Subject: Shielded RJ45 keystone jack

Hello,

We install shielded office and server-room cabling, and we want our own shielded RJ45 keystone jack that can be wired without a punch-down tool. Our installers carry cutters, cable ties and a pocket screwdriver. They must be able to close it by hand with no more than 100 N, and rewire it 20 times. We expect to use 500,000 a year.

It snaps from behind into a cut-out 14.7 mm wide and 19.2 mm high in bare 1.6 mm steel sheet. Its face is the usual 14.5 x 16 mm and stands 8.2 mm in front of the sheet. Ports sit side by side at 19 mm, so closed it may be at most 18.5 mm wide, 25 mm high and 42 mm long. Long rows hang on thin panels, so keep each under 30 g. Fingers alone must release it from behind, with under 30 N. An 80 N shove on the plug must not push it out.

It takes plugs to IEC 60603-7 for 750 matings and holds them against a 50 N pull. It must meet Category 5e at 100 MHz, carry 1 A a contact at 57 V, and withstand 1000 V between contacts and 1500 V to the shield.

The cable is foil-screened, 6 to 8 mm thick, with eight solid wires of 22 to 26 AWG, 1.0 to 1.5 mm over the insulation. Its screen must reach the plug's shell and the panel without a separate earth wire. A 50 N tug on the cable must not reach the wire joints.

Use is indoors and dry, at -10 to +60 °C. Plastics must be V-0.

We aim for €2.20 ex works. The factory is a general connector maker with moulding, machining, presswork, electronics assembly, die casting, plating and welding. It buys boards, springs, turned parts, tapes, seals and cable from outside.

Regards

# The design

**What the brief turns into**

Positions are x and y from the cable's axis and z back from the front face.

- Wiring: a thick wire may need about 25 N to enter its joint, so eight need 8 × 25 = 200 N. The hand may give only 100 N.
- Plug pull: 50 N with a factor of 1.5 is 75 N on the two latch shoulders. Each bears on about 1.4 × 1.0 mm, so 37.5 / 1.4 = 27 MPa.
- Plug push: 80 N is shared between panel holds on opposite edges, at x = 8.8 and x = -11.9. The far one takes 80 × 8.8 / 20.7 = 34 N.
- Mass: 30 g is only 4.5 cm³ of zinc. The metal must be a thin shell, with plastic inside.

**Eight wires against one hand**

| Option | Result |
|---|---|
| Push a wire cap straight home | 200 N, twice the limit |
| One hinged lever | Its side thrust presses the cap against its guides |
| Two hinged wings, squeezed together | Side thrusts cancel; chosen |

The wires lie in a cap, which the wings cam down about 2 mm onto eight slotted terminals. The wings pivot at z = 15 and are pinched at their collars near z = 38, an arm of 23 mm. The 42 mm length limit would allow 27 mm at most. They open up and down: only 2.5 mm separates neighbouring jacks at the 19 mm pitch.

Collars 4.4 mm shorter would be pinched near z = 34, an arm of 19 mm, and eight thick wires entering together would take an estimated 70 to 130 N. So the collars reach z = 41.8, and the four inner wires lie 0.4 mm lower in the cap than the outer four and enter their slots first. Thick copper passes a slot's mouth within about 0.3 mm, so the two groups don't meet there. Even if the first four still drag with 20 N each, the cap takes 4 × 25 + 4 × 20 = 180 N instead of 200, and the hand at most 130 × 19 / 23 × 180 / 200 = 97 N. The longer arm doubles the bending at a collar's root, so a rib backs it.

Two prongs on one wing hook two lugs on the other. A prong must lift 31.48 - 31.13 = 0.35 mm over its lug. Zinc bends little, so the prongs are about 0.6 to 0.8 mm thick and slit free back to the collar. That makes them 9.5 mm long to the lug's edge instead of 6.9, and divides the bending stress by (9.5 / 6.9)² = 1.9. A screwdriver lifts them to reopen the jack.

Each wing ends in a toothed half collar. A tie round the cable and one half clamps jacket and screen.

**A shell that carries, hinges and earths**

A folded sheet shell would need a second frame for hinges, panel hook and latch shoulders. One zinc casting gives all of these and the screen as well. At 500,000 a year it also beats machined brass on cost.

The springs for plug and panel must be thinner than zinc can be cast, so a 0.2 mm nickel silver strip is staked round the nose. Its tabs stand 11.3 mm apart and press on a plug shell of about 11.7 mm. A finger reaches to z = 9.63, where the panel's back lies at 9.8 to 10, so it always bends by 0.17 mm or more. Four pips on the body touch the shut wings and complete the path from the cable's screen.

Wire ends cut flush with the cap stand 0.4 mm from the bottom of the recess in each wing's back. A 0.15 mm film there insulates them.

**From a 1.02 mm row to eight wire joints**

Leads formed directly from plug to wire would need eight shapes, with nowhere to cancel the plug's crosstalk. A four-layer board needs two contact shapes and one terminal shape, and carries four printed capacitors, which aren't drawn. There are no active parts.

Contact holes of 0.8 mm at 1.02 mm pitch would leave 0.22 mm between them. Two staggered rows 1.8 mm apart leave 1.24 mm. The contacts are 0.4 × 0.5 mm strip. They should press with 1.0 to 1.4 N at up to 650 MPa, an estimate still to be tested.

The terminals' slots are 0.32 mm wide, against 0.405 mm of copper at 26 AWG. A shut cap leaves the copper at least 0.6 mm below the slot's mouth.

**Staying in the panel**

A fixed hook 1.6 mm deep holds one edge and a springing latch the other. The latch bends 1.25 mm as its barbs snap through the cut-out. Its 1.15 mm leg is 9.6 mm long on a 3.3 mm arch, so in polycarbonate the stress is 2300 × 1.15 × 1.25 / (2 × 9.6 × (3.2 + 3.3)) = 26 MPa. Zinc, 37 times stiffer, would see nearly 1000 MPa. Moulding the latch in one with the terminal housing saves a piece, which the price asks for.

A plug push would straighten the arch. The latch's fork therefore bears on a horn of the body after 0.2 mm. The horn's root is 3 × 1.65 mm, so 34 N at 2.9 mm gives 34 × 2.9 / 1.36 = 73 MPa. Buffers stop sideways movement after 1.1 mm, before the hook can slip off.

**Pieces and processes**

| Piece | No. | Material | Process and what it asks |
|---|---|---|---|
| Body | 1 | Zinc, nickel plated | Hot-chamber die casting: draft, cores from both ends, four slides |
| Catch wing | 1 | Zinc, nickel plated | Die casting, open toward the parting, no slide |
| Prong wing | 1 | Zinc, nickel plated | Die casting, one slide for prongs and windows |
| Shield spring | 1 | Nickel silver | Progressive stamping: bends over one thickness in radius |
| Wing film | 2 | Clear PC V0 | Die-cut self-adhesive tape, rounded corners |
| Contact holder | 1 | PA6 V0 | Moulding; nylon fills the 0.44 mm dividers |
| Contacts, odd and even | 4 + 4 | Phosphor bronze, gold on nickel | Progressive stamping, inner radii of 2 × thickness; gold only where the plug touches |
| Terminal | 8 | Phosphor bronze, tinned | Progressive stamping: slot punched before the blade is cut out |
| Board | 1 | FR4 | Bought, four layers |
| Terminal housing | 1 | PC V0 | Moulding, two slides for the latch |
| Wire cap | 1 | PC V0 | Moulding, a slide for the wire holes at each end |

The board and the film tape are bought. There are no screws, and no return spring for the wings.

**Order of assembly**

1. Slide the shield spring onto the body and stake its two posts.
2. Stick a film in each wing and slide the wings' pivots into their seats from inside.
3. Press the contacts into their holder.
4. Solder the terminals into the board first, because the holder covers half of their tails. Then add the holder and solder the contacts.
5. Drop this insert into the body. Only the board's two ears rest on zinc.
6. Snap in the housing. It holds the board down and shuts the pivot seats.
7. Test continuity and voltage, and add the cap.

**Check against the brief**

| Target | Verdict |
|---|---|
| Face 14.5 × 16 mm; cut-out; 1.6 mm sheet | Met; 1.8 mm between hook and stops |
| 18.5 × 25 × 42 mm | Met: 16.5 × 22.5 × 41.8 mm |
| Under 30 g | Met: 23 g |
| Closes with 100 N | To be tested with eight thick wires; estimated 52 to 97 N, which leaves hardly any margin; above 100 N the cams need a gentler rise |
| 20 rewirings | Open: as a plain 0.7 mm beam, a prong sees 1.5 × 85,000 × 0.7 × 0.35 / 9.5² = 346 MPa, above zinc's yield of about 220; lower lugs or longer prongs are needed, then a test |
| Released by fingers, under 30 N | To be tested; estimated 15 to 20 N on the ridges just behind the panel, but 40 N or more further back |
| 80 N push on the plug | To be tested; horn at 73 MPa |
| 50 N pull on the plug | Met: shoulders at 27 MPa under 75 N, where zinc yields at about 220 |
| Plugs to IEC 60603-7, 750 matings | To be tested, first with the standard's gauges; the socket is 11.9 × 6.8 mm at its floor |
| Category 5e | To be tested; estimated near-end crosstalk 48 dB against 43, but far-end 35 against 35, with no margin, which the board's layout must gain before release |
| 1 A at 57 V | To be tested; about 22 mm of contact strip is 14 mΩ, so 14 mW |
| 1000 V and 1500 V | To be tested on every jack |
| Cable 6 to 8 mm | Passes the narrowest hole, 8.8 mm; to be tested at 8 mm with the tie, whose strap shares the 8.9 mm between the shut collars' teeth. If it jams, the collars must be wider |
| Wires of 22 to 26 AWG | To be tested, for a gas-tight joint at both ends; also with insulation of 1.0 and 1.5 mm, as the cap's 1.5 mm keyholes give the thickest no play and their 1.0 mm necks don't grip the thinnest. The necks need about 0.9 mm; if thick wires jam, the holes must be wider |
| Screen to plug shell and panel | Met by tabs, pips and finger; resistance to be tested |
| 50 N tug on the cable | To be tested; at most 50 × 7.5 / 16.3 = 23 N on the two prongs |
| -10 to +60 °C | To be tested |
| V-0 plastics | Met by the chosen grades |
| €2.20 | Not costed; served by castings without machining, the latch moulded into the housing, and gold only at the touching points |

Two further trade-offs remain. Without a return spring the opened wings simply fall back, and nothing is sealed, which suits dry rooms only.

design.py (build123d, millimetres) builds the pieces and their assembly, and ends with product, the parts list, where each made piece names the folder of its shop programs. Its other words: bodies: what moves as one, the first standing still; joins: how the copies of a body hold; joints: a tree, each at 0 in the pose drawn; after: joints that move first; holds_by: the pair that keeps a setting, or hand, or load; flexible: thin and springy; stops: copies that meet at the end of a range; followers: pushed along until they touch; cables: drawn only; order: each copy with the way it comes from, and how far; show: about six seconds of the product at work; stands: false if it is held, hung or bolted down; mounted: what a wall, door or bench holds; set: formed after fitting; comes_out: pulls right out; part_of: the larger machine; limbs: a latch, tab or flap that bends as part of its piece; yearly: how many are made in a year; spec: the ratings, loads, sizes and flows of such a product; tools: tool points with their payload.

FILE: design.py
from math import cos, radians, sin, sqrt, tan

from build123d import *


# x and y are measured from the cable's axis, z from the front face. In outlines, a third number rounds the corner.
SIDES = (1, -1)
CAST_DRAFT, MOULD_DRAFT = 1, 0.6
CAST_SLOPE, MOULD_SLOPE = tan(radians(CAST_DRAFT)), tan(radians(MOULD_DRAFT))
PLAY, FIT, CORNER_R = 0.1, 0.05, 0.4

# Keystone nose, 14.5 x 16, for a cut-out of 14.7 x 19.2 in a panel of 1.6
NOSE_X, NOSE_Y, NOSE_R = 8, 7.25, 0.45
PANEL_FRONT, PANEL_BACK = 8.2, 10
HOOK_Y, HOOK = 3, [(NOSE_X, 6), (9.6, 7.6), (9.6, PANEL_FRONT), (NOSE_X, PANEL_FRONT)]  # fixed hook, deeper than the latch can give

# RJ45 socket, IEC 60603-7: 11.9 x 6.8 at its floor, latch slots 6.3 and 4.06, contacts at 1.02
SOCKET_X, SOCKET_Y, SOCKET_DEPTH = 3.5, 6.05, 8.6
WIDE_SLOT_X, WIDE_SLOT_Y, NARROW_SLOT_X, NARROW_SLOT_Y, CATCH_Z = 5.1, 3.15, 6.5, 2.03, 2.4
CONTACT_PITCH = 1.02

# Body
RIM_Z, CREST_X, CREST_Z = 14, 4.4, 15.6
CHEEK_Y, CHEEK_Z, CHEEK_FOOT_X, CHEEK_TIP = 8.15, 15.8, 6, (-7.8, 10.4)
SLOT_X, SLOT_Z = 2.4, (12.8, 13.7)
ROOM_X, ROOM_Y, ROOM_FLOOR, LEDGE_X, LEDGE_Y = 6.7, 6.5, 10, 3, 5.9  # the board's room, and its ledges, 1.4 or more from live metal
AIR_X, AIR_Y = 6.95, 5.85  # the end walls stand clear of the board
BAY_X, BAY_Y, FRONT_WALL = 0.4, 5.5, 1  # the holder's bay
NOSE_ROOM_Y = 3.4  # room for the plug's latch
CORING_X, CORING_Y, CORING_Z = (4.4, 6.5), (4.1, 5.8), 4.5  # pockets in the thick corners
KNUCKLE_Z, STEP_X, STEP_Z = (12.4, 17.9), 9.3, 13.5
KNUCKLE = [(ROOM_X, KNUCKLE_Z[0]), (STEP_X, KNUCKLE_Z[0]), (STEP_X, STEP_Z), (9.6, 14.4), (8.7, 16.2), (8.7, 17.4), (8.3, KNUCKLE_Z[1]), (ROOM_X, KNUCKLE_Z[1])]
STOP_X = 10.1  # stops for the open prong wing
LATCH_GAP_Y, LATCH_GAP_Z = 5.2, 17.15  # where the panel latch passes
HORN_Y, HORN = 1.5, [(-NOSE_X, 11.5), (-11.5, 12.4), (-11.5, 13.1), (-NOSE_X, 13.15)]  # it takes the latch's pull in line with the panel's edge
PIVOT_X, PIVOT_Z, PIVOT_Y, PIVOT_D, SEAT_D = 7.5, 15, 6.1, 1.7, 1.85  # the play lets a pinch rock the wings on the cheeks until the prongs click
PIP_X, PIP = 3.8, [(NOSE_Y, 14.3), (7.45, 14.3), (7.45, 15.25), (NOSE_Y, CREST_Z)]  # four pips spread the shut wings' side walls and earth them

# Both wings, as they stand when shut on the +x side
PRONG_OPEN, CATCH_OPEN = 94, 126  # the open catch wing's collar stays just behind the front face
BACK_X, INSIDE_X, WING_Y, WING_INNER_Y, PRESS_Z = 9.9, 9, 8.25, 7.35, 26.92
LIP_X, LIP_Y, LIP_Z, LIP_LEAD, SEAM = 0.5, 7.85, (16, 29.2), 0.12, 0.04
TONGUE_Z = 13.45
TONGUE = [(SEAM, CHEEK_Z), (2.9, CHEEK_Z), (5.9, TONGUE_Z), (8.5, TONGUE_Z), (BACK_X, 15.2)]
INNER_R, RECESS_Y, RECESS_Z, RECESS_DEEP = 1.2, 6.45, (18.4, 25.6), 0.2
FILM_Y, FILM_HIGH, FILM_T, FILM_R = 6.3, 6, 0.15, 0.5  # a clear film in each recess insulates the cut ends of the wires
COLLAR_R, COLLAR_OUTER_R, COLLAR_TOP, FLANGE_R, FLANGE_Z, FLANGE_EDGE = 4.7, 5.5, 41.8, 6.6, 40.9, 0.25  # long collars give the hand its arm
SPINE_X, SPINE_Y, SPINE_TOP = (5, 8.6), 1, 36  # a rib behind each collar's root, which ends below the cable tie
TEETH, TOOTH_PITCH, TOOTH_Z, TOOTH_HIGH, TOOTH_R = 7, 0.9, 38.6, 0.25, (0.36, 0.08)

# Catch wing
CATCH_BACK_Z, CATCH_TOP, CATCH_BEVEL_X, CATCH_COLLAR_X, SHOULDER_R = 18, 30.5, 2.2, 3.3, 1.2
RELIEF_X, RELIEF_Z = 5.2, (28, 29.2)
NOTCH_X, NOTCH_Y, BARREL_X, BARREL_R = 5.9, 5, 5.5, 4.35  # the collar's round root
LUG_X, LUG_Y, LUG_W, LUG_TOP, UNDERCUT = 6.9, 6.25, 1.1, 31.48, 10  # the lugs stand tall, and are undercut like the windows, so that a pull draws the prongs down
LUG = [(5, CATCH_TOP), (6.3, LUG_TOP), (LUG_X, LUG_TOP), (LUG_X - (LUG_TOP - CATCH_TOP) * tan(radians(UNDERCUT)), CATCH_TOP)]

# Prong wing
PRONG_BACK_Z, PRONG_Z, PRONG_TOP, PRONG_COLLAR_X = 19.4, 30.6, 31.75, 2.6
PRONG_BEVEL = [(BACK_X, 28.4), (3, PRONG_TOP - 3 * CAST_SLOPE)]
PRONG_TIP, PRONG_W = 8.8, 2.9
WINDOW_X, WINDOW_W, WINDOW_Z, WINDOW_R = (-4, -LUG_X - FIT), 1.45, 30.95, 0.2
CAM = [(5, PRESS_Z), (2.5, 27.1, 2), (1.3, 28.9, 1.5), (SEAM, 29.45)]
PRONG_UNDERSIDE = [(-PRONG_TIP, 31.35), (-7.4, 31.13), (-3, 31.09), (SEAM, 30.97)]
SLIT = [(SEAM, 30.25), (PRONG_COLLAR_X, 30.3, 0.3), (PRONG_COLLAR_X, 30.93, 0.3), PRONG_UNDERSIDE[-1]]
NECK_X, NECK_Y, GUSSET = (-2.6, -0.6), 6.9, [CAM[-1], (-0.6, 29.95), (-0.6, 30.24), SLIT[0]]
EJECTOR_Z, EJECTOR_D = 32.6, 3
HUMP_Y, HUMP_R = 5.8, 1.5  # the collar's root
HEEL_Y = 5.4  # two heels stand on the body's stops when the wing is open
HEEL_Z = PIVOT_Z + (STOP_X - PIVOT_X - (BACK_X - PIVOT_X) * cos(radians(PRONG_OPEN))) / sin(radians(PRONG_OPEN))

# Shield spring, flush in the flanks and staked in a dimple
SHIELD_T, SHIELD_BEND_R, SHIELD_GAPS = 0.2, 0.25, (0.25, 0.07)
BAND_Z, TAB_X, BAND_R = (5.5, 9.35), (-0.6, 2.1), 1.9
POST_X, POST_Z, POST_D, POST_HOLE, POST_PROUD = -0.4, 6.9, 0.95, 1.1, 0.43
HEAD_D, HEAD_TAPER, DIMPLE_D, DIMPLE_DEEP = 1.4, 30, 1.5, 0.25
TAB_Y, TAB_LEAN, TAB_LONG, TIP_LEAN, TIP_LONG = 6.2, 6, 4.5, 12, 0.8  # tabs that press on the plug's shell
GROOVE_Y, GROOVE_Z, GROOVE_FRONT = 6.45, 5.6, 0.5  # their grooves
FINGER_Y = 1.5  # a finger reaches through the latch and presses on the panel's back to earth the jack
FINGER = [(SHIELD_T / 2 - NOSE_X, BAND_Z[1]), (SHIELD_T / 2 - NOSE_X, 9.9), (-9.3, 11.3), (-11.9, 9.65), (-12.5, 10.1)]

# Board
BOARD_X, BOARD_Y, EAR_Y, BOARD_Z, BOARD_T, BOARD_R = 6.4, 5.8, 6.4, 11.2, 1.6, 0.5  # only its two ears touch the zinc
BOARD_TOP = BOARD_Z + BOARD_T
CONTACT_HOLE, IDC_HOLE, TAIL_OUT, TAIL_POINT = 0.8, 0.7, 0.4, 0.15
PEG_AT, PEG_D, PEG_LONG = [(-2, s * 4.9) for s in SIDES], 0.9, 1.2

# Spring contacts in two staggered rows, which press a blade with 1 to 1.4 N at about 20 degrees, and their comb
CONTACT_T, CONTACT_W, CONTACT_BEND_R = 0.4, 0.5, 0.8
CONTACT_X, CONTACT_TURN, CONTACT_LEANS = -5.8, 2.02, (3, 30)
CONTACT_NOSE, CONTACT_KNEE, CONTACT_TIP, CONTACT_JOG = 2, 5, 9.15, 10.2
ROW_X = (-3, -1.2)
CONTACT_AT = [(ROW_X[k % 2], (3.5 - k) * CONTACT_PITCH) for k in range(8)]
TANG_X, TANG_W, TANG_GRIP = (-1.7, -1.1), 0.8, 0.04  # a tang before each tail is pressed into a pocket of the comb
COMB_TOP, COMB_SLOT, COMB_END, RAIL_X, RAIL_W = 10.5, 0.58, -1.05, (-4, -0.1), 1.1
DIVIDER_X, DIVIDER_Z = -5.3, 5.8

# Insulation displacement contacts for 22 to 26 AWG
IDC_X, IDC_T, IDC_TOP = 5.4, 0.4, 22.8
IDC_TAIL_W, IDC_STEM_W, IDC_W, IDC_TIP_W = 0.62, 1.6, 2.3, 1.8  # the tail's corners bite into its hole and keep the blade upright
IDC_STEM_Z, IDC_WIDE_Z = 14.8, (15.6, 19.3)
IDC_SLOT, IDC_SLOT_Z, IDC_MOUTH, IDC_MOUTH_Z = 0.32, 16.8, 1.3, 22.2  # the shut cap takes a wire well past the mouth, into the straight slot

# IDC housing with the panel latch
WIRE_Y, WIRE_Z = (-4.8, -2.1, 2.1, 4.8), (21, 20.6, 20.6, 21)  # the lower wires enter their slots first
IDC_AT = [(s * IDC_X, y) for s in SIDES for y in WIRE_Y]
HOUSING_X, HOUSING_Y, DECK_Z, CHANNEL_X = 7.55, 7.18, (18, 19.2), 2.2
GUIDE_X, GUIDE_Y, GUIDE_TOP, GUIDE_R = 3.55, 5.98, 25.2, 0.6
SKIRT_Y, BARB_X, BARB_Y, BARB_Z = (5.35, 6.42), 2, 6.92, (13.3, 13.5)  # skirts that hold the board down and snap into the slots
FUNNEL_X, TINE_PLAY = 0.55, 0.01  # leads a blade into its slot in the deck, whose ends back the tines
FENCE_X, FENCE_SLOT, FENCE_DEEP = 6.2, 1.6, 0.9  # slotted walls beside the forks, cut that far below each wire's middle
KEY_Y, KEY_TOP = 1.2, 25  # a key that holds a reversed cap clear of the forks
# the latch is an arch with a forked leg, whose crotch bears on the body's horn when a plug is pushed in
LATCH_Y, LATCH_ROOT, FORK_Y, FORK_Z = 5, (17.25, 18.4), 1.75, 13.3
LEG_X, LATCH_CREST_X = -11.45, -12.45
RIDGE = [(LEG_X, 11.8), (LATCH_CREST_X, 11.8), (LATCH_CREST_X, 11.4), (LEG_X, PANEL_BACK)]  # behind the panel, a fingertip presses it to free the latch
LATCH_OUTSIDE = [(-11.6, LATCH_ROOT[1], 3.3), *RIDGE, (LEG_X, PANEL_FRONT)]
LATCH_BARB = [(LATCH_CREST_X, PANEL_FRONT), (LATCH_CREST_X, 7.85), (-10.4, 5.2), (-10, 5.2)]  # its ramp starts inside the cut-out as the jack is rocked in
LATCH_INSIDE = [(-10.3, PANEL_FRONT), (-10.4, LATCH_ROOT[0], 2.2)]
BUFFER_Y, BUFFER = 3, [(-10.8, 7.4), (-9.35, 8.6), (-9.35, 9.3), (-10.8, 10.5)]  # it meets the nose before the jack can slide off its hook

# Wire cap and the cable
CAP_X, CAP_Y, CAP_Z, CAP_R, CAP_EDGE_R = 8.8, 7.12, (18.5, 26.9), 1.5, 0.5
OPENING_X, LEG_Z, CABLE_HOLE, HOLE_EDGE_R = 2.35, 20.5, 8.9, 0.35
KEYHOLE_D, KEYHOLE_NECK, NOTCH_W = 1.5, 1, 1.5
RIB_X, BUTTRESS_Y, WEB_Z = 5.05, 0.8, 19.6  # ribs inside the cap
CABLE_D, CABLE_Z = 7.2, (20.2, 62)


def pad(xs, ys, z0, z1, taper=0, mode=Mode.ADD, radius=0):
    """A rectangle at z0, extruded to z1."""
    with BuildSketch(Plane((sum(xs) / 2, sum(ys) / 2, z0), (1, 0, 0), (0, 0, z1 - z0))) as base:
        Rectangle(abs(xs[1] - xs[0]), abs(ys[1] - ys[0]))
        if radius:
            fillet(base.vertices(), radius)
    return extrude(base.sketch, abs(z1 - z0), taper=taper, mode=mode)


def outline(points):
    """A face through (u, v) corners; a third number rounds that corner."""
    with BuildSketch() as face:
        with BuildLine():
            Polyline([p[:2] for p in points], close=True)
        make_face()
        for u, v, radius in (p for p in points if len(p) > 2):
            fillet(face.vertices().sort_by_distance((u, v))[0], radius)
    return face.sketch


def profile(points, y0, y1, mode=Mode.ADD):
    """An outline in x and z, extruded from y0 to y1."""
    return extrude(Plane.XZ.offset(-y0) * outline(points), abs(y1 - y0), dir=(0, y1 - y0, 0), mode=mode)


def plan(half, z0, z1, mode=Mode.ADD):
    """An outline in x and y, mirrored about the x axis and extruded from z0 to z1."""
    whole = half + [(x, -y, *r) for x, y, *r in reversed(half)]
    return extrude(Plane.XY.offset(z0) * outline(whole), z1 - z0, dir=(0, 0, 1), mode=mode)


def ribbon(corners, thickness, radius):
    """The edge view of a bent strip, from the corners of its middle line."""
    with BuildSketch() as face:
        with BuildLine():
            FilletPolyline(corners, radius=radius + thickness / 2)
        trace(line_width=thickness)
    return face.sketch


def both(size):
    return -size, size


def flipped(points, side=-1):
    return [(side * x, *rest) for x, *rest in points]


def band(inner=0, outer=0):
    """The shield spring's L on each flank, widened at its inner and outer edge."""
    (x0, x1), (z0, z1) = TAB_X, BAND_Z
    return [(-NOSE_X - 1, z0 - inner), (x0 - inner, z0 - inner, BAND_R - inner), (x0 - inner, -1), (x1 + outer, -1), (x1 + outer, z1 + outer, BAND_R + outer), (-NOSE_X - 1, z1 + outer)]


def flank(side, depth):
    """A plane at the staking post, that far under the flank, facing outward."""
    return Plane((POST_X, side * (NOSE_Y - depth), POST_Z), z_dir=(0, side, 0))


def dimple(side, depth, diameter, mode):
    with Locations(flank(side, depth + DIMPLE_DEEP)):
        Cone(diameter / 2, diameter / 2 + DIMPLE_DEEP, DIMPLE_DEEP, align=(Align.CENTER, Align.CENTER, Align.MIN), mode=mode)


def socket():
    """The room that the plug takes, with its latch slots and the grooves of the shield tabs."""
    with BuildPart() as room:
        pad(both(SOCKET_X), both(SOCKET_Y), 0, SOCKET_DEPTH, MOULD_DRAFT)
        pad((0, WIDE_SLOT_X), both(WIDE_SLOT_Y), 0, CATCH_Z)
        pad((0, NARROW_SLOT_X), both(NARROW_SLOT_Y), 0, CATCH_Z)
        pad((TAB_X[0] - SHIELD_GAPS[0], TAB_X[1] + SHIELD_GAPS[1]), both(GROOVE_Y), 0, GROOVE_Z, MOULD_DRAFT)
    return room.part


def make_body(staked=True):
    # The cheeks' feet stop the panel, and the open catch wing lies on their slope.
    a, reach = radians(CATCH_OPEN), BACK_X - PIVOT_X
    ridge_x = PIVOT_X + ((CHEEK_Z - PIVOT_Z) * sin(a) + reach) / cos(a)
    eave_z = PIVOT_Z + ((NOSE_X - PIVOT_X) * cos(a) - reach) / sin(a)
    arch = [(SLOT_X, SLOT_Z[0]), (CHEEK_FOOT_X, PANEL_BACK)]
    cheek = [*arch, (NOSE_X, PANEL_BACK, CORNER_R), (NOSE_X, eave_z), (ridge_x, CHEEK_Z), (-ridge_x, CHEEK_Z),
             CHEEK_TIP, (CHEEK_TIP[0], PANEL_BACK), *flipped(arch[::-1])]
    ramp = [(NOSE_Y, PANEL_BACK), (CHEEK_Y - PLAY, SLOT_Z[0]), (NOSE_Y, SLOT_Z[0])]
    with BuildPart() as ramps:
        for s in SIDES:
            extrude(Plane.YZ * outline(flipped(ramp, s)), CHEEK_FOOT_X, both=True)
        profile(arch + flipped(arch[::-1]), *both(CHEEK_Y), Mode.INTERSECT)
    with BuildPart() as shield_seat:
        profile(band(*SHIELD_GAPS), *both(NOSE_Y))
        plan([(SHIELD_T - NOSE_X, NOSE_Y - SHIELD_T, NOSE_R), (NOSE_X, NOSE_Y - SHIELD_T)], GROOVE_FRONT, RIM_Z, Mode.SUBTRACT)
        pad((-NOSE_X, SHIELD_T - NOSE_X), both(FINGER_Y + PLAY), BAND_Z[1], PANEL_BACK + SHIELD_T)
    with BuildPart() as body:
        plan([(-NOSE_X, NOSE_Y, NOSE_R), (NOSE_X, NOSE_Y, NOSE_R)], 0, PANEL_BACK)
        pad(both(NOSE_X), both(NOSE_Y), PANEL_BACK, RIM_Z)
        pad(both(CREST_X), both(NOSE_Y), RIM_Z, CREST_Z)
        for s in SIDES:
            profile(flipped(KNUCKLE, s), *both(NOSE_Y))
            profile(cheek, s * NOSE_Y, s * CHEEK_Y)
            for x in (PIP_X, -CREST_X):
                extrude(Plane.YZ.offset(x) * outline(flipped(PIP, s)), CREST_X - PIP_X, dir=(1, 0, 0))
        add(ramps.part)
        pad((-STOP_X, -NOSE_X), both(NOSE_Y), KNUCKLE_Z[0], STEP_Z)
        profile(HOOK, *both(HOOK_Y))
        # way for the panel latch, and the slots that the housing snaps into
        pad((-STOP_X, -NOSE_X), both(LATCH_GAP_Y), *KNUCKLE_Z, mode=Mode.SUBTRACT)
        pad((-NOSE_X, 0), both(LATCH_GAP_Y), LATCH_GAP_Z, KNUCKLE_Z[1], mode=Mode.SUBTRACT)
        pad(both(SLOT_X), both(CHEEK_Y), *SLOT_Z, mode=Mode.SUBTRACT)
        profile(HORN, *both(HORN_Y))
        # rooms, cored from the rear
        for x, y in ((ROOM_X, ROOM_Y), (AIR_X, AIR_Y)):
            pad(both(x), both(y), ROOM_FLOOR, KNUCKLE_Z[1], -CAST_DRAFT, Mode.SUBTRACT, CORNER_R / 2)
        for s in SIDES:
            pad(both(LEDGE_X), (s * LEDGE_Y, s * (ROOM_Y + PLAY)), ROOM_FLOOR, BOARD_Z, CAST_DRAFT)
        for xs, y, floor in (((-AIR_X, BAY_X), BAY_Y, FRONT_WALL), ((0, ROOM_X), NOSE_ROOM_Y, CATCH_Z)):
            pad(xs, both(y), ROOM_FLOOR, floor, CAST_DRAFT, Mode.SUBTRACT, CORNER_R)
        add([socket(), shield_seat.part], mode=Mode.SUBTRACT)
        for s in SIDES:
            pad(CORING_X, [s * y for y in CORING_Y], ROOM_FLOOR, CORING_Z, 2 * CAST_DRAFT, Mode.SUBTRACT, 1.5 * CORNER_R)
            add(pivot_seats(s), mode=Mode.SUBTRACT)
            # staking post
            dimple(s, SHIELD_T, DIMPLE_D + PLAY, Mode.SUBTRACT)
            with BuildSketch(flank(s, SHIELD_T + DIMPLE_DEEP)):
                Circle(POST_D / 2)
            extrude(amount=SHIELD_T if staked else SHIELD_T + POST_PROUD)
            if staked:
                with BuildSketch(flank(s, DIMPLE_DEEP)):
                    Circle(HEAD_D / 2)
                extrude(amount=DIMPLE_DEEP, taper=HEAD_TAPER)
    return body.part


def pivot_seats(side):
    """Two seats in one flank, open toward the middle, where the housing's legs shut them."""
    with BuildPart() as seats:
        with BuildSketch(Plane((0, side * (PIVOT_Y - PLAY), PIVOT_Z), (1, 0, 0), (0, side, 0))):
            SlotCenterToCenter(2 * PIVOT_X, SEAT_D)
            Rectangle(2 * (ROOM_X - CORNER_R), SEAT_D, mode=Mode.SUBTRACT)
        extrude(amount=NOSE_Y - PIVOT_Y + PLAY)
    return seats.part


def wing_outside():
    return [(-1, WING_Y + CAST_SLOPE), (BACK_X, WING_Y - BACK_X * CAST_SLOPE, CORNER_R)]


def wing_inside():
    return [(-1, WING_INNER_Y + (PIVOT_X + 1) * CAST_SLOPE), (INSIDE_X, WING_INNER_Y - (INSIDE_X - PIVOT_X) * CAST_SLOPE, CORNER_R)]


def wing_shell(side_view, back_z):
    """Two side walls and a back, with the pivots, hollow up to the face that presses the cap."""
    ceiling = [(INSIDE_X, PRESS_Z, INNER_R), (-1, PRESS_Z + (INSIDE_X + 1) * CAST_SLOPE)]
    with BuildPart() as room:
        plan(wing_inside(), back_z, COLLAR_TOP)
        profile([(-1, 0), (INSIDE_X, 0), *ceiling], *both(WING_Y), Mode.INTERSECT)
        plan([(x, WING_INNER_Y + abs(x - PIVOT_X) * CAST_SLOPE) for x in (-1, PIVOT_X, BACK_X)], 0, back_z)
    with BuildPart() as shell:
        profile(side_view, *both(WING_Y))
        plan(wing_outside(), 0, COLLAR_TOP, Mode.INTERSECT)
        add(room.part, mode=Mode.SUBTRACT)
        pad((INSIDE_X, INSIDE_X + RECESS_DEEP), both(RECESS_Y), *RECESS_Z, mode=Mode.SUBTRACT)
        for s in SIDES:
            with BuildSketch(Plane((PIVOT_X, s * PIVOT_Y, PIVOT_Z), z_dir=(0, s, 0))):
                Circle(PIVOT_D / 2)
            extrude(amount=LIP_Y - PIVOT_Y)
    return shell.part

def collar(edge_x, foot_z):
    """Half of the cable entry, with a flange that keeps a cable tie on and a row of teeth."""
    section = [(COLLAR_R, foot_z), (COLLAR_OUTER_R, foot_z), (COLLAR_OUTER_R, FLANGE_Z), (FLANGE_R, FLANGE_Z + FIT, FLANGE_EDGE),
               (FLANGE_R, COLLAR_TOP - FIT, FLANGE_EDGE), (COLLAR_R + FLANGE_EDGE, COLLAR_TOP), (COLLAR_R, COLLAR_TOP - FLANGE_EDGE)]
    teeth_y = [(k - (TEETH - 1) / 2) * TOOTH_PITCH for k in range(TEETH)]
    with BuildPart() as spine:
        profile([(SPINE_X[0], foot_z - CORNER_R), (SPINE_X[1], foot_z - CORNER_R), (SPINE_X[0], SPINE_TOP)], *both(COLLAR_R))
        plan([(SPINE_X[0], SPINE_Y), (SPINE_X[1], SPINE_Y - (SPINE_X[1] - SPINE_X[0]) * CAST_SLOPE)], 0, COLLAR_TOP, Mode.INTERSECT)
    with BuildPart() as half:
        revolve(Plane.YZ * outline(section), Axis.Z)
        split(bisect_by=Plane.YZ.offset(edge_x))
        add(spine.part)
        with Locations(*[(sqrt(COLLAR_R**2 - y**2), y, TOOTH_Z) for y in teeth_y]):
            Cone(*TOOTH_R, 2 * TOOTH_HIGH, rotation=(0, -90, 0))
    return half.part

def make_catch_wing():
    side_view = [*TONGUE, (BACK_X, CATCH_TOP - (BACK_X - LUG_X) * CAST_SLOPE, SHOULDER_R), (LUG_X, CATCH_TOP), (CATCH_BEVEL_X, CATCH_TOP), (SEAM, LIP_Z[1])]
    with BuildPart() as notches:
        plan([(NOTCH_X, NOTCH_Y), (BACK_X, NOTCH_Y + PLAY)], RELIEF_Z[0], CATCH_TOP)
        with Locations((BARREL_X, 0)):
            Cylinder(BARREL_R, 2 * COLLAR_TOP, mode=Mode.SUBTRACT)
    with BuildPart() as wing:
        add(wing_shell(side_view, CATCH_BACK_Z))
        pad((0, LIP_X + SEAM), both(LIP_Y + SEAM), 0, CATCH_TOP, mode=Mode.SUBTRACT)  # step for the other wing's lips
        with BuildSketch(Plane.YZ.offset(LIP_X)):  # relief between the pressing wall and the rear wall
            with Locations((0, sum(RELIEF_Z) / 2)):
                Rectangle(2 * WING_INNER_Y, RELIEF_Z[1] - RELIEF_Z[0])
        extrude(amount=RELIEF_X - LIP_X, taper=CAST_DRAFT, mode=Mode.SUBTRACT)
        pad((0, CATCH_COLLAR_X), both(NOTCH_Y), sum(RELIEF_Z) / 2, CATCH_TOP, mode=Mode.SUBTRACT)
        Cylinder(COLLAR_R, 2 * COLLAR_TOP, mode=Mode.SUBTRACT)
        add(notches.part, mode=Mode.SUBTRACT)
        add(collar(CATCH_COLLAR_X, CATCH_TOP))
        for s in SIDES:
            profile(LUG, s * LUG_Y - LUG_W / 2, s * LUG_Y + LUG_W / 2)
    return wing.part


def make_prong_wing():
    gap_y, edge_y, tip_r = LUG_Y - PRONG_W / 2, LUG_Y + PRONG_W / 2, PRONG_W / 2 - FIT
    top_view = [(SEAM, gap_y), (SEAM, NECK_Y), (NECK_X[1], NECK_Y), (NECK_X[0], edge_y), (-PRONG_TIP, edge_y, tip_r), (-PRONG_TIP, gap_y, tip_r)]
    with BuildPart() as prong:
        profile([(SEAM, PRONG_TOP), (-PRONG_TIP, PRONG_TOP), *PRONG_UNDERSIDE], gap_y, edge_y)
        extrude(outline(top_view), COLLAR_TOP, dir=(0, 0, 1), mode=Mode.INTERSECT)
        pad(WINDOW_X, [LUG_Y + y for y in both(WINDOW_W / 2)], WINDOW_Z, PRONG_TOP, -UNDERCUT, Mode.SUBTRACT, WINDOW_R)
        profile(GUSSET, gap_y, WING_INNER_Y)
    with BuildPart() as hump:
        profile([*PRONG_BEVEL[::-1], (BACK_X, PRONG_TOP - BACK_X * CAST_SLOPE, SHOULDER_R)], *both(HUMP_Y))
        plan([(0, HUMP_Y), (BACK_X, HUMP_Y - BACK_X * CAST_SLOPE, HUMP_R)], 0, PRONG_TOP, Mode.INTERSECT)
    with BuildPart() as hollow:
        profile([(0, RECESS_Z[1]), (INSIDE_X, RECESS_Z[1]), (INSIDE_X, PRONG_Z - INSIDE_X * CAST_SLOPE, SHOULDER_R / 2), (0, PRONG_Z)], *both(gap_y))
        plan([(0, gap_y), (BACK_X, gap_y - BACK_X * CAST_SLOPE)], 0, PRONG_TOP, Mode.INTERSECT)
    with BuildPart() as cams:
        for section in ([*CAM, (SEAM, PRESS_Z)], SLIT):
            profile(section, *both(WING_Y))
        for s in SIDES:
            pad((0, PRONG_COLLAR_X), (s * NECK_Y, s * WING_Y), PRONG_Z, PRONG_TOP)
        plan(wing_inside(), 0, PRONG_TOP, Mode.INTERSECT)
    with BuildPart() as lips:  # they overlap the seam, and their taper lines the wings up
        plan([(SEAM - LIP_X, LIP_Y - SEAM - LIP_LEAD), (SEAM, LIP_Y - SEAM)], *LIP_Z)
        pad(both(LIP_X), both(WING_INNER_Y + PIVOT_X * CAST_SLOPE), *LIP_Z, mode=Mode.SUBTRACT)
    with BuildPart() as wing:
        add(wing_shell([*TONGUE, *PRONG_BEVEL, (SEAM, PRONG_TOP)], HEEL_Z))
        pad((PIVOT_X, BACK_X), both(HEEL_Y), HEEL_Z, PRONG_BACK_Z, mode=Mode.SUBTRACT)  # room for the panel latch
        add(hump.part)
        add(hollow.part, mode=Mode.SUBTRACT)  # leaves a rib along each side wall
        add(cams.part, mode=Mode.SUBTRACT)  # rounds the ribs into cams that drive the cap, and frees the prongs
        Cylinder(COLLAR_R, 2 * COLLAR_TOP, mode=Mode.SUBTRACT)
        add(collar(PRONG_COLLAR_X, PRONG_TOP - FLANGE_EDGE))
        with BuildSketch(Plane((0, 0, EJECTOR_Z), z_dir=(1, 0, 0))):  # flat for an ejector pin
            Circle(EJECTOR_D / 2)
        extrude(amount=COLLAR_R + PLAY, mode=Mode.SUBTRACT)
        add([prong.part, prong.part.mirror(Plane.XZ), lips.part])
    return wing.part


def make_wing_film():
    with BuildPart() as film:
        with BuildSketch(Plane.YZ.offset(INSIDE_X + RECESS_DEEP)):
            with Locations((0, FILM_HIGH / 2)):
                RectangleRounded(2 * FILM_Y, FILM_HIGH, FILM_R)
        extrude(amount=-FILM_T)
    return film.part


def shield_corners():
    """Middle line of a tab in y and z, from the flank round the front edge into the socket."""
    crest = (TAB_Y - TAB_LONG * sin(radians(TAB_LEAN)), SHIELD_T / 2 + TAB_LONG * cos(radians(TAB_LEAN)))
    tip = (crest[0] + TIP_LONG * sin(radians(TIP_LEAN)), crest[1] + TIP_LONG * cos(radians(TIP_LEAN)))
    return [(NOSE_Y - SHIELD_T / 2, 2), (NOSE_Y - SHIELD_T / 2, SHIELD_T / 2), (TAB_Y, SHIELD_T / 2), crest, tip]


def make_shield_spring():
    x, y = SHIELD_T / 2 - NOSE_X, NOSE_Y - SHIELD_T / 2
    with BuildPart() as spring:
        extrude(Plane.XY.offset(1) * ribbon([(NOSE_X, y), (x, y), (x, -y), (NOSE_X, -y)], SHIELD_T, SHIELD_BEND_R), BAND_Z[1], dir=(0, 0, 1))
        profile(band(), *both(NOSE_Y), Mode.INTERSECT)
        extrude(Plane.XZ * ribbon(FINGER, SHIELD_T, SHIELD_BEND_R), FINGER_Y, both=True)
        for s in SIDES:
            extrude(Plane.YZ.offset(TAB_X[0]) * ribbon(flipped(shield_corners(), s), SHIELD_T, SHIELD_BEND_R), TAB_X[1] - TAB_X[0], dir=(1, 0, 0))
            dimple(s, SHIELD_T, DIMPLE_D, Mode.ADD)
            dimple(s, 0, DIMPLE_D, Mode.SUBTRACT)
            with Locations(flank(s, DIMPLE_DEEP)):
                Cylinder(POST_HOLE / 2, 1, mode=Mode.SUBTRACT)
    return spring.part


def contact_corners(row_x):
    """Middle line of a spring contact in x and z, from its tail to its free tip."""
    turn_x = CONTACT_X + CONTACT_TURN
    knee_x = turn_x + (CONTACT_KNEE - CONTACT_NOSE) * tan(radians(CONTACT_LEANS[0]))
    tip_x = knee_x + (CONTACT_TIP - CONTACT_KNEE) * tan(radians(CONTACT_LEANS[1]))
    return [(row_x, BOARD_TOP + TAIL_OUT), (row_x, CONTACT_JOG), (CONTACT_X, CONTACT_JOG), (CONTACT_X, CONTACT_NOSE),
            (turn_x, CONTACT_NOSE), (knee_x, CONTACT_KNEE), (tip_x, CONTACT_TIP)]


def make_contact(row_x):
    with BuildPart() as contact:
        extrude(Plane.XZ * ribbon(contact_corners(row_x), CONTACT_T, CONTACT_BEND_R), CONTACT_W / 2, both=True)
        chamfer(contact.edges().filter_by(Axis.X).group_by(Axis.Z)[-1], TAIL_POINT)
        pad([row_x + x for x in TANG_X], both(TANG_W / 2), *[CONTACT_JOG + z for z in both(CONTACT_T / 2)])
    return contact.part


def make_odd_contact():
    return make_contact(ROW_X[0])


def make_even_contact():
    return make_contact(ROW_X[1])


def make_contact_holder():
    bed_x, side_y, row_y = CONTACT_X - CONTACT_T / 2 - FIT, BAY_Y - FIT, CONTACT_AT[0][1] + COMB_SLOT / 2
    front_z, pocket_y = FRONT_WALL + PLAY, (TANG_W - TANG_GRIP) / 2
    with BuildPart() as holder:
        pad((FIT - AIR_X, BAY_X - FIT), both(side_y), COMB_TOP, front_z, CAST_DRAFT, radius=CORNER_R)
        # room for the plug, and for the contacts to flex
        pad((-SOCKET_X, SOCKET_X), both(SOCKET_Y), SOCKET_DEPTH, front_z, -MOULD_DRAFT, Mode.SUBTRACT)
        pad((DIVIDER_X, 0), both(row_y), SOCKET_DEPTH, DIVIDER_Z, mode=Mode.SUBTRACT)
        pad((bed_x, 0), both(row_y), DIVIDER_Z, front_z, -MOULD_DRAFT, Mode.SUBTRACT)
        for x, y in CONTACT_AT:
            pad((bed_x, COMB_END), (y - COMB_SLOT / 2, y + COMB_SLOT / 2), DIVIDER_Z, COMB_TOP, mode=Mode.SUBTRACT)
            pad((x + TANG_X[0] - FIT, x + TANG_X[1] + FIT), (y - pocket_y, y + pocket_y), CONTACT_JOG - CONTACT_T / 2, COMB_TOP, mode=Mode.SUBTRACT)
        for s in SIDES:  # rails and pegs set it square on the board
            pad(RAIL_X, (s * (side_y - RAIL_W), s * side_y), COMB_TOP, BOARD_Z)
        with BuildSketch(Plane.XY.offset(BOARD_Z)):
            with Locations(*PEG_AT):
                Circle((PEG_D - FIT) / 2)
        extrude(amount=PEG_LONG, taper=2 * MOULD_DRAFT)
    return holder.part


def idc_outline():
    """An insulation displacement contact in y and z: tail, shoulders, stem and a fork of long tapered tines."""
    half = [(IDC_TAIL_W / 2 - TAIL_POINT, BOARD_Z - TAIL_OUT), (IDC_TAIL_W / 2, BOARD_Z), (IDC_TAIL_W / 2, BOARD_TOP), (IDC_STEM_W / 2, BOARD_TOP, 0.2),
            (IDC_STEM_W / 2, IDC_STEM_Z), *[(IDC_W / 2, z) for z in IDC_WIDE_Z], (IDC_TIP_W / 2, IDC_TOP, 0.2),
            (IDC_MOUTH / 2, IDC_TOP), (IDC_SLOT / 2, IDC_MOUTH_Z), (IDC_SLOT / 2, IDC_SLOT_Z, 0.15)]
    return half + flipped(half[::-1])


def make_idc_terminal():
    with BuildPart() as idc:
        extrude(Plane.YZ * outline(idc_outline()), IDC_T / 2, both=True)
    return idc.part


def board_outline():
    side = [(BOARD_X, BOARD_Y, BOARD_R), (LEDGE_X + EAR_Y - BOARD_Y, BOARD_Y, BOARD_R), (LEDGE_X, EAR_Y, BOARD_R)]
    half = side + flipped(side[::-1])
    return outline(half + [(x, -y, r) for x, y, r in half[::-1]])


def make_board():
    with BuildPart() as board:
        with BuildSketch():
            add(board_outline())
            for places, d in ((CONTACT_AT, CONTACT_HOLE), (IDC_AT, IDC_HOLE), (PEG_AT, PEG_D)):
                with Locations(*places):
                    Circle(d / 2, mode=Mode.SUBTRACT)
        extrude(amount=BOARD_T)
    return board.part


def latch_fork():
    """The way through the latch for the earth finger and the horn."""
    with BuildPart() as way:
        pad((-2 * NOSE_X, -NOSE_X), both(FORK_Y), FORK_Z, 0, -MOULD_DRAFT)
    return way.part


def make_idc_housing():
    (under_z, deck_z), foot_z, seat_x = DECK_Z, RIM_Z + PLAY, PIVOT_X - PIVOT_D / 2 - FIT / 2

    def lean(z):
        return (GUIDE_TOP - z) * MOULD_SLOPE

    wall = [(CHANNEL_X, CREST_Z + FIT), (CREST_X + PLAY, CREST_Z + FIT), (CREST_X + PLAY + FIT, foot_z), (seat_x, foot_z),
            (seat_x + FIT, under_z), (HOUSING_X, under_z), (HOUSING_X - lean(under_z), GUIDE_TOP, GUIDE_R),
            (GUIDE_X + lean(deck_z), GUIDE_TOP, GUIDE_R), (GUIDE_X, deck_z), (CHANNEL_X + FIT, deck_z)]
    wall_section = [(HOUSING_Y, foot_z), (HOUSING_Y - lean(foot_z), GUIDE_TOP), (GUIDE_Y + lean(deck_z), GUIDE_TOP), (GUIDE_Y, deck_z), (GUIDE_Y + FIT, foot_z)]
    skirt_section = [(y, BOARD_TOP) for y in SKIRT_Y] + [(y - lean(BOARD_TOP) + lean(deck_z), deck_z) for y in SKIRT_Y[::-1]]
    barb = [(SKIRT_Y[1], BOARD_TOP), *[(BARB_Y, z) for z in BARB_Z], (SKIRT_Y[0], BARB_Z[1])]
    funnel = [(FUNNEL_X, under_z), (IDC_T / 2 + PLAY, deck_z)]
    latch = [(-FENCE_X, LATCH_ROOT[1]), *LATCH_OUTSIDE, *LATCH_BARB, *LATCH_INSIDE, (-FENCE_X, LATCH_ROOT[0])]
    with BuildPart() as guide:  # a post for the cap above, a leg that shuts a pivot seat below
        profile(wall, 0, HOUSING_Y)
        extrude(Plane.YZ * outline(wall_section), HOUSING_X, both=True, mode=Mode.INTERSECT)
    with BuildPart() as skirt:
        extrude(Plane.YZ * outline(skirt_section), CREST_X, both=True)
        pad(both(CREST_X), both(HOUSING_Y), deck_z, BOARD_TOP, MOULD_DRAFT, Mode.INTERSECT)
        extrude(Plane.YZ * outline(barb), BARB_X, both=True)
    with BuildPart() as housing:
        extrude(Plane.XZ * outline(latch), LATCH_Y, both=True, taper=MOULD_DRAFT)
        profile(BUFFER, *both(BUFFER_Y))
        add(latch_fork(), mode=Mode.SUBTRACT)
        pad((-ROOM_X, 0), both(HOUSING_Y), deck_z, 0, -MOULD_DRAFT, Mode.SUBTRACT)
        pad(both(HOUSING_X), both(GUIDE_Y + PLAY), *DECK_Z, MOULD_DRAFT)
        with PolarLocations(0, 2):
            add([guide.part, guide.part.mirror(Plane.XZ), skirt.part])
        for s in SIDES:
            pad((s * FENCE_X, s * (HOUSING_X - PLAY)), both(GUIDE_Y + 2 * PLAY), deck_z, IDC_TOP, MOULD_DRAFT)
        pad((-FENCE_X - FIT, PLAY + FIT - HOUSING_X), both(KEY_Y), IDC_TOP, KEY_TOP, MOULD_DRAFT)
        for x, y in IDC_AT:
            profile([(x + u, z) for u, z in funnel + flipped(funnel[::-1])], *[y + v for v in both(IDC_W / 2 + TINE_PLAY)], Mode.SUBTRACT)
        for y, z in zip(WIRE_Y, WIRE_Z):
            pad(both(CAP_X), (y - FENCE_SLOT / 2, y + FENCE_SLOT / 2), IDC_TOP, z - FENCE_DEEP, 2 * MOULD_DRAFT, Mode.SUBTRACT)
        pad((0, CAP_X), both(WIRE_Y[2]), deck_z, IDC_TOP, mode=Mode.SUBTRACT)  # way for the cap's web
    return housing.part


def keyholes(side):
    with BuildPart() as holes:
        with BuildSketch(Plane.YZ.offset(side * HOUSING_X)):
            for y, z in zip(WIRE_Y, WIRE_Z):
                with Locations((y, z)):
                    Circle(KEYHOLE_D / 2)
                    Rectangle(KEYHOLE_NECK, z - CAP_Z[0], align=(Align.CENTER, Align.MAX))
        extrude(amount=side * 2)
    return holes.part


def cable_hole():
    with BuildPart() as hole:
        with BuildSketch(Plane.XY.offset(CAP_Z[1]).reverse()):
            Circle(CABLE_HOLE / 2)
        extrude(amount=CAP_Z[1] - LEG_Z, taper=MOULD_DRAFT)
    return hole.part

def make_wire_cap():
    inside = [(HOUSING_X + PLAY + FIT, CAP_Z[0]), (HOUSING_X + FIT, GUIDE_TOP, GUIDE_R)]
    with BuildPart() as cap:
        pad(both(CAP_X), both(CAP_Y), *CAP_Z, MOULD_DRAFT)
        fillet(cap.edges().filter_by(Axis.Y).group_by(Axis.Z)[-1], CAP_R)
        fillet([e for e in cap.edges() if abs(e.center().Y) > 1 and e.center().Z > CAP_Z[0] + 1], CAP_EDGE_R)
        profile(inside + flipped(inside[::-1]), *both(CAP_Y), Mode.SUBTRACT)
        for s in SIDES:
            pad((s * OPENING_X, s * (GUIDE_X - FIT)), both(CAP_Y - PLAY), GUIDE_TOP, LEG_Z, MOULD_DRAFT)
            pad((s * OPENING_X, s * RIB_X), both(GUIDE_Y - FIT), GUIDE_TOP, LEG_Z, MOULD_DRAFT)
            pad((s * (RIB_X - CORNER_R), s * (FENCE_X - PLAY - FIT)), both(BUTTRESS_Y), GUIDE_TOP, LEG_Z, MOULD_DRAFT)
        pad((RIB_X - CORNER_R, CAP_X - CORNER_R), both(BUTTRESS_Y), GUIDE_TOP, WEB_Z, MOULD_DRAFT)  # meets the key if the cap is reversed
        add(cable_hole(), mode=Mode.SUBTRACT)
        fillet(cap.faces().sort_by(Axis.Z)[-1].inner_wires()[0].edges(), HOLE_EDGE_R)
        # notches in the ribs and keyholes in the end walls hold each wire on both sides of its fork
        with BuildSketch(Plane.YZ):
            with Locations(*[(y, z - 1) for y, z in zip(WIRE_Y, WIRE_Z)]):
                SlotCenterToCenter(2, NOTCH_W, rotation=90)
        extrude(amount=FENCE_X, both=True, mode=Mode.SUBTRACT)
        add([keyholes(s) for s in SIDES], mode=Mode.SUBTRACT)
    return cap.part


def swung(side, angle):
    """A wing's place, opened by that angle on the +x or -x side."""
    return Rot(Z=90 - 90 * side) * Pos(PIVOT_X, 0, PIVOT_Z) * Rot(Y=angle) * Pos(-PIVOT_X, 0, -PIVOT_Z)

if __name__ == "__main__":
    odd_contact, even_contact, idc, film = make_odd_contact(), make_even_contact(), make_idc_terminal(), make_wing_film()
    assembly = Compound(children=[
        Location() * make_body(),  # Body-1
        Location() * make_shield_spring(),  # Shield spring-1
        swung(1, CATCH_OPEN) * make_catch_wing(),  # Catch wing-1
        swung(-1, PRONG_OPEN) * make_prong_wing(),  # Prong wing-1
        swung(1, CATCH_OPEN) * Pos(Z=RECESS_Z[0] + PLAY) * film,  # Wing film-1
        swung(-1, PRONG_OPEN) * Pos(Z=PRONG_BACK_Z) * film,  # Wing film-2
        Location() * make_contact_holder(),  # Contact holder-1
        *[Location((0, y, 0)) * odd_contact for _, y in CONTACT_AT[0::2]],  # Odd contact
        *[Location((0, y, 0)) * even_contact for _, y in CONTACT_AT[1::2]],  # Even contact
        Location((0, 0, BOARD_Z)) * make_board(),  # Board-1
        *[Location((x, y, 0)) * idc for x, y in IDC_AT],  # IDC terminal
        Location() * make_idc_housing(),  # IDC housing-1
        Location() * make_wire_cap(),  # Wire cap-1
    ])

CONTACTS = [f"{kind} contact-{k}" for k in range(1, 5) for kind in ("Odd", "Even")]
TERMINALS = [f"IDC terminal-{k}" for k in range(1, 9)]
CAP_LIFT, LATCH_PRESS, LATCH_HINGE, PRONG_LIFT = 8, 11, [-11.3, 0, 15.3], 3.3
PRONG_HINGE = (swung(-1, PRONG_OPEN) * Pos(0, 0, (PRONG_UNDERSIDE[-1][1] + PRONG_TOP) / 2)).position
# Squeezed together, the wings drive the cap home: degrees that catch wing and prong wing are still open, the cap's lift, seconds
PRESSING = [(28, 25, 1.6, 1.5), (20, 21, 0.8, 0.4), (10, 10, 0.2, 0.4), (0, 5, 0, 0.4), (0, 0, 0, 0.5)]
FIT_ANGLE = 43  # at which a wing's tongues pass the cheeks, and its back the knuckle, on its way in


def hang(wing, film, side, angle):
    """A wing gets its film; then its pivots come down inside the knuckle and slide out into their seats."""
    inward = [-side * cos(radians(angle)), 0, sin(radians(angle))]
    return [{"group": f"lined {wing}", "steps": [{"put": [wing]}, {"put": [film], "from": inward, "travel": 20}]},
            {"put": [f"@lined {wing}"], "turn": {"at": [side * PIVOT_X, 0, PIVOT_Z], "axis": [0, side, 0], "angle": FIT_ANGLE - angle},
             "path": [[-1.2 * side, 0, 0], [-0.5 * side, 0, 0.5], [0, 0, 30]]}]


product = {
    "name": "Shielded tool-less RJ45 keystone jack",
    "yearly": 500000,
    "pieces": {
        "Body": {"folder": "body", "material": "zinc", "finish": "nickel", "set": True},
        "Shield spring": {"folder": "shield_spring", "material": "nickel silver", "finish": "nickel silver", "flexible": True},
        "Catch wing": {"folder": "catch_wing", "material": "zinc", "finish": "nickel"},
        "Prong wing": {"folder": "prong_wing", "material": "zinc", "finish": "nickel"},
        "Wing film": {"folder": "wing_film", "material": "PC V0", "finish": "clear"},
        "Contact holder": {"folder": "contact_holder", "material": "PA6 V0", "finish": "white plastic"},  # nylon fills the comb's thin teeth
        # contacts and terminals are of fine-grained spring temper (C5210), which bends to 2 t along the grain
        "Odd contact": {"folder": "odd_contact", "material": "phosphor bronze", "finish": "gold", "flexible": True},
        "Even contact": {"folder": "even_contact", "material": "phosphor bronze", "finish": "gold", "flexible": True},
        "Board": {"folder": "board", "material": "FR4", "finish": "green plastic"},
        "IDC terminal": {"folder": "idc_terminal", "material": "phosphor bronze", "finish": "tin"},
        "IDC housing": {"folder": "idc_housing", "material": "PC V0", "finish": "white plastic"},
        "Wire cap": {"folder": "wire_cap", "material": "PC V0", "finish": "white plastic"},
    },
    "bodies": {"jack": [], "catch wing": ["Catch wing-1", "Wing film-1"], "prong wing": ["Prong wing-1", "Wing film-2"], "cap": ["Wire cap-1"]},
    "joins": [["Body-1", "Shield spring-1", "stake"], ["IDC housing-1", "Body-1", "snap"],
              ["Wing film-1", "Catch wing-1", "glue"], ["Wing film-2", "Prong wing-1", "glue"],
              *[[pin, "Contact holder-1", "press"] for pin in CONTACTS], *[[pin, "Board-1", "solder"] for pin in CONTACTS + TERMINALS]],
    "joints": [
        # the wings push the cap through the end of its stroke, and the wires' grip in the forks keeps it there
        {"name": "cap", "type": "slide", "on": "jack", "moves": "cap", "at": [0, 0, GUIDE_TOP], "axis": [0, 0, 1], "range": [0, CAP_LIFT], "comes_out": True},
        # the catch wing swings freely only until the prongs hook its lugs
        {"name": "catch", "type": "hinge", "on": "jack", "moves": "catch wing", "at": [PIVOT_X, 0, PIVOT_Z], "axis": [0, -1, 0], "range": [0, CATCH_OPEN], "holds_by": "hand"},
        # both wings close together, the catch wing a little ahead; a screwdriver lifts the prongs to open them
        {"name": "prong", "type": "hinge", "on": "jack", "moves": "prong wing", "at": [-PIVOT_X, 0, PIVOT_Z], "axis": [0, 1, 0], "range": [0, PRONG_OPEN],
         "after": {"catch": CATCH_OPEN}, "holds_by": ["Prong wing-1", "Catch wing-1"]},
    ],
    "limbs": [
        # the latch bends all along its leg
        {"name": "panel latch", "of": "IDC housing-1", "box": [[-2 * NOSE_X, -LATCH_GAP_Y, 0], [-NOSE_X, LATCH_GAP_Y, LATCH_HINGE[2]]],
         "at": LATCH_HINGE, "axis": [0, -1, 0], "range": [0, LATCH_PRESS]},
        # the prongs bend all the way from the collar
        {"name": "prongs", "of": "Prong wing-1", "box": [[-PRONG_TIP - 1, -WING_Y, PRONG_Z], [0, WING_Y, PRONG_TOP + PLAY]],
         "at": list(PRONG_HINGE), "axis": [0, -1, 0], "range": [0, PRONG_LIFT]},
    ],
    "followers": [{"joint": "prongs", "between": ["Prong wing-1", "Catch wing-1"], "toward": -1}],
    "stops": [
        {"joint": "cap", "at": 0, "between": ["Wire cap-1", "IDC housing-1"]},
        {"joint": "catch", "at": 0, "between": ["Catch wing-1", "Body-1"]},
        {"joint": "catch", "at": CATCH_OPEN, "between": ["Catch wing-1", "Body-1"]},
        {"joint": "prong", "at": 0, "between": ["Prong wing-1", "Body-1"]},
        {"joint": "prong", "at": PRONG_OPEN, "between": ["Prong wing-1", "Body-1"]},
    ],
    # its eight wires and its screen aren't drawn, nor the tie that the installer draws round the cable and one collar
    "cables": [{"d": CABLE_D, "finish": "#f4580e plastic", "through": [["cap", [0, 0, z], [0, 0, 1]] for z in CABLE_Z]}],
    "order": [
        {"put": ["Body-1"]},
        {"put": ["Shield spring-1"], "path": [[-SHIELD_T, 0, 0], [0, 0, -12]]},
        *hang("Catch wing-1", "Wing film-1", 1, CATCH_OPEN),
        *hang("Prong wing-1", "Wing film-2", -1, PRONG_OPEN),
        {"group": "comb", "steps": [
            {"put": ["Contact holder-1"]},
            {"put": CONTACTS, "from": [0, 0, 1], "travel": 12}]},
        {"group": "insert", "steps": [  # the terminals are soldered before the comb covers their tails
            {"put": ["Board-1"]},
            {"put": TERMINALS, "from": [0, 0, 1], "travel": 5},
            {"put": ["@comb"], "from": [0, 0, -1], "travel": 5}]},
        {"put": ["@insert"], "from": [0, 0, 1], "travel": 35},
        {"put": ["IDC housing-1"], "from": [0, 0, 1], "travel": 30},
        {"put": ["Wire cap-1"], "from": [0, 0, 1], "travel": 15},
    ],
    "show": [
        {"move": {"cap": CAP_LIFT}, "seconds": 0.8},
        {"move": {"cap": PRESSING[0][2]}, "seconds": 0.8},
        *[{"move": {"catch": CATCH_OPEN - catch, "prong": PRONG_OPEN - prong, "cap": lift}, "seconds": seconds, "steady": True}
          for catch, prong, lift, seconds in PRESSING],
        {"move": {"panel latch": LATCH_PRESS}, "seconds": 0.6},
        {"move": {"panel latch": 0}, "seconds": 0.6},
    ],
    "stands": False, "mounted": ["Body-1"], "part_of": "patch panel",
    "spec": {"mates": [["Body-1", "keystone jack"], ["Body-1", "RJ45 jack"]],
             # with its latch pressed, the jack is rocked off its hook before it is drawn back
             "swap": {"pull": [0, 0, 1], "grip": "Catch wing-1", "release": "panel latch", "tools": False},
             "amps": {"Odd contact-1": 1.5, "Even contact-1": 1.5, "IDC terminal-1": 1.5}, "grams": 23,
             "loads": [{"on": "Body-1", "newtons": 75, "way": [0, 0, -1], "at": [WIDE_SLOT_X + 0.8, NARROW_SLOT_Y + 0.5, CATCH_Z]},
                       {"on": "IDC terminal-1", "newtons": 25, "way": [0, 0, -1], "at": [*IDC_AT[0], IDC_MOUTH_Z]}]},
}
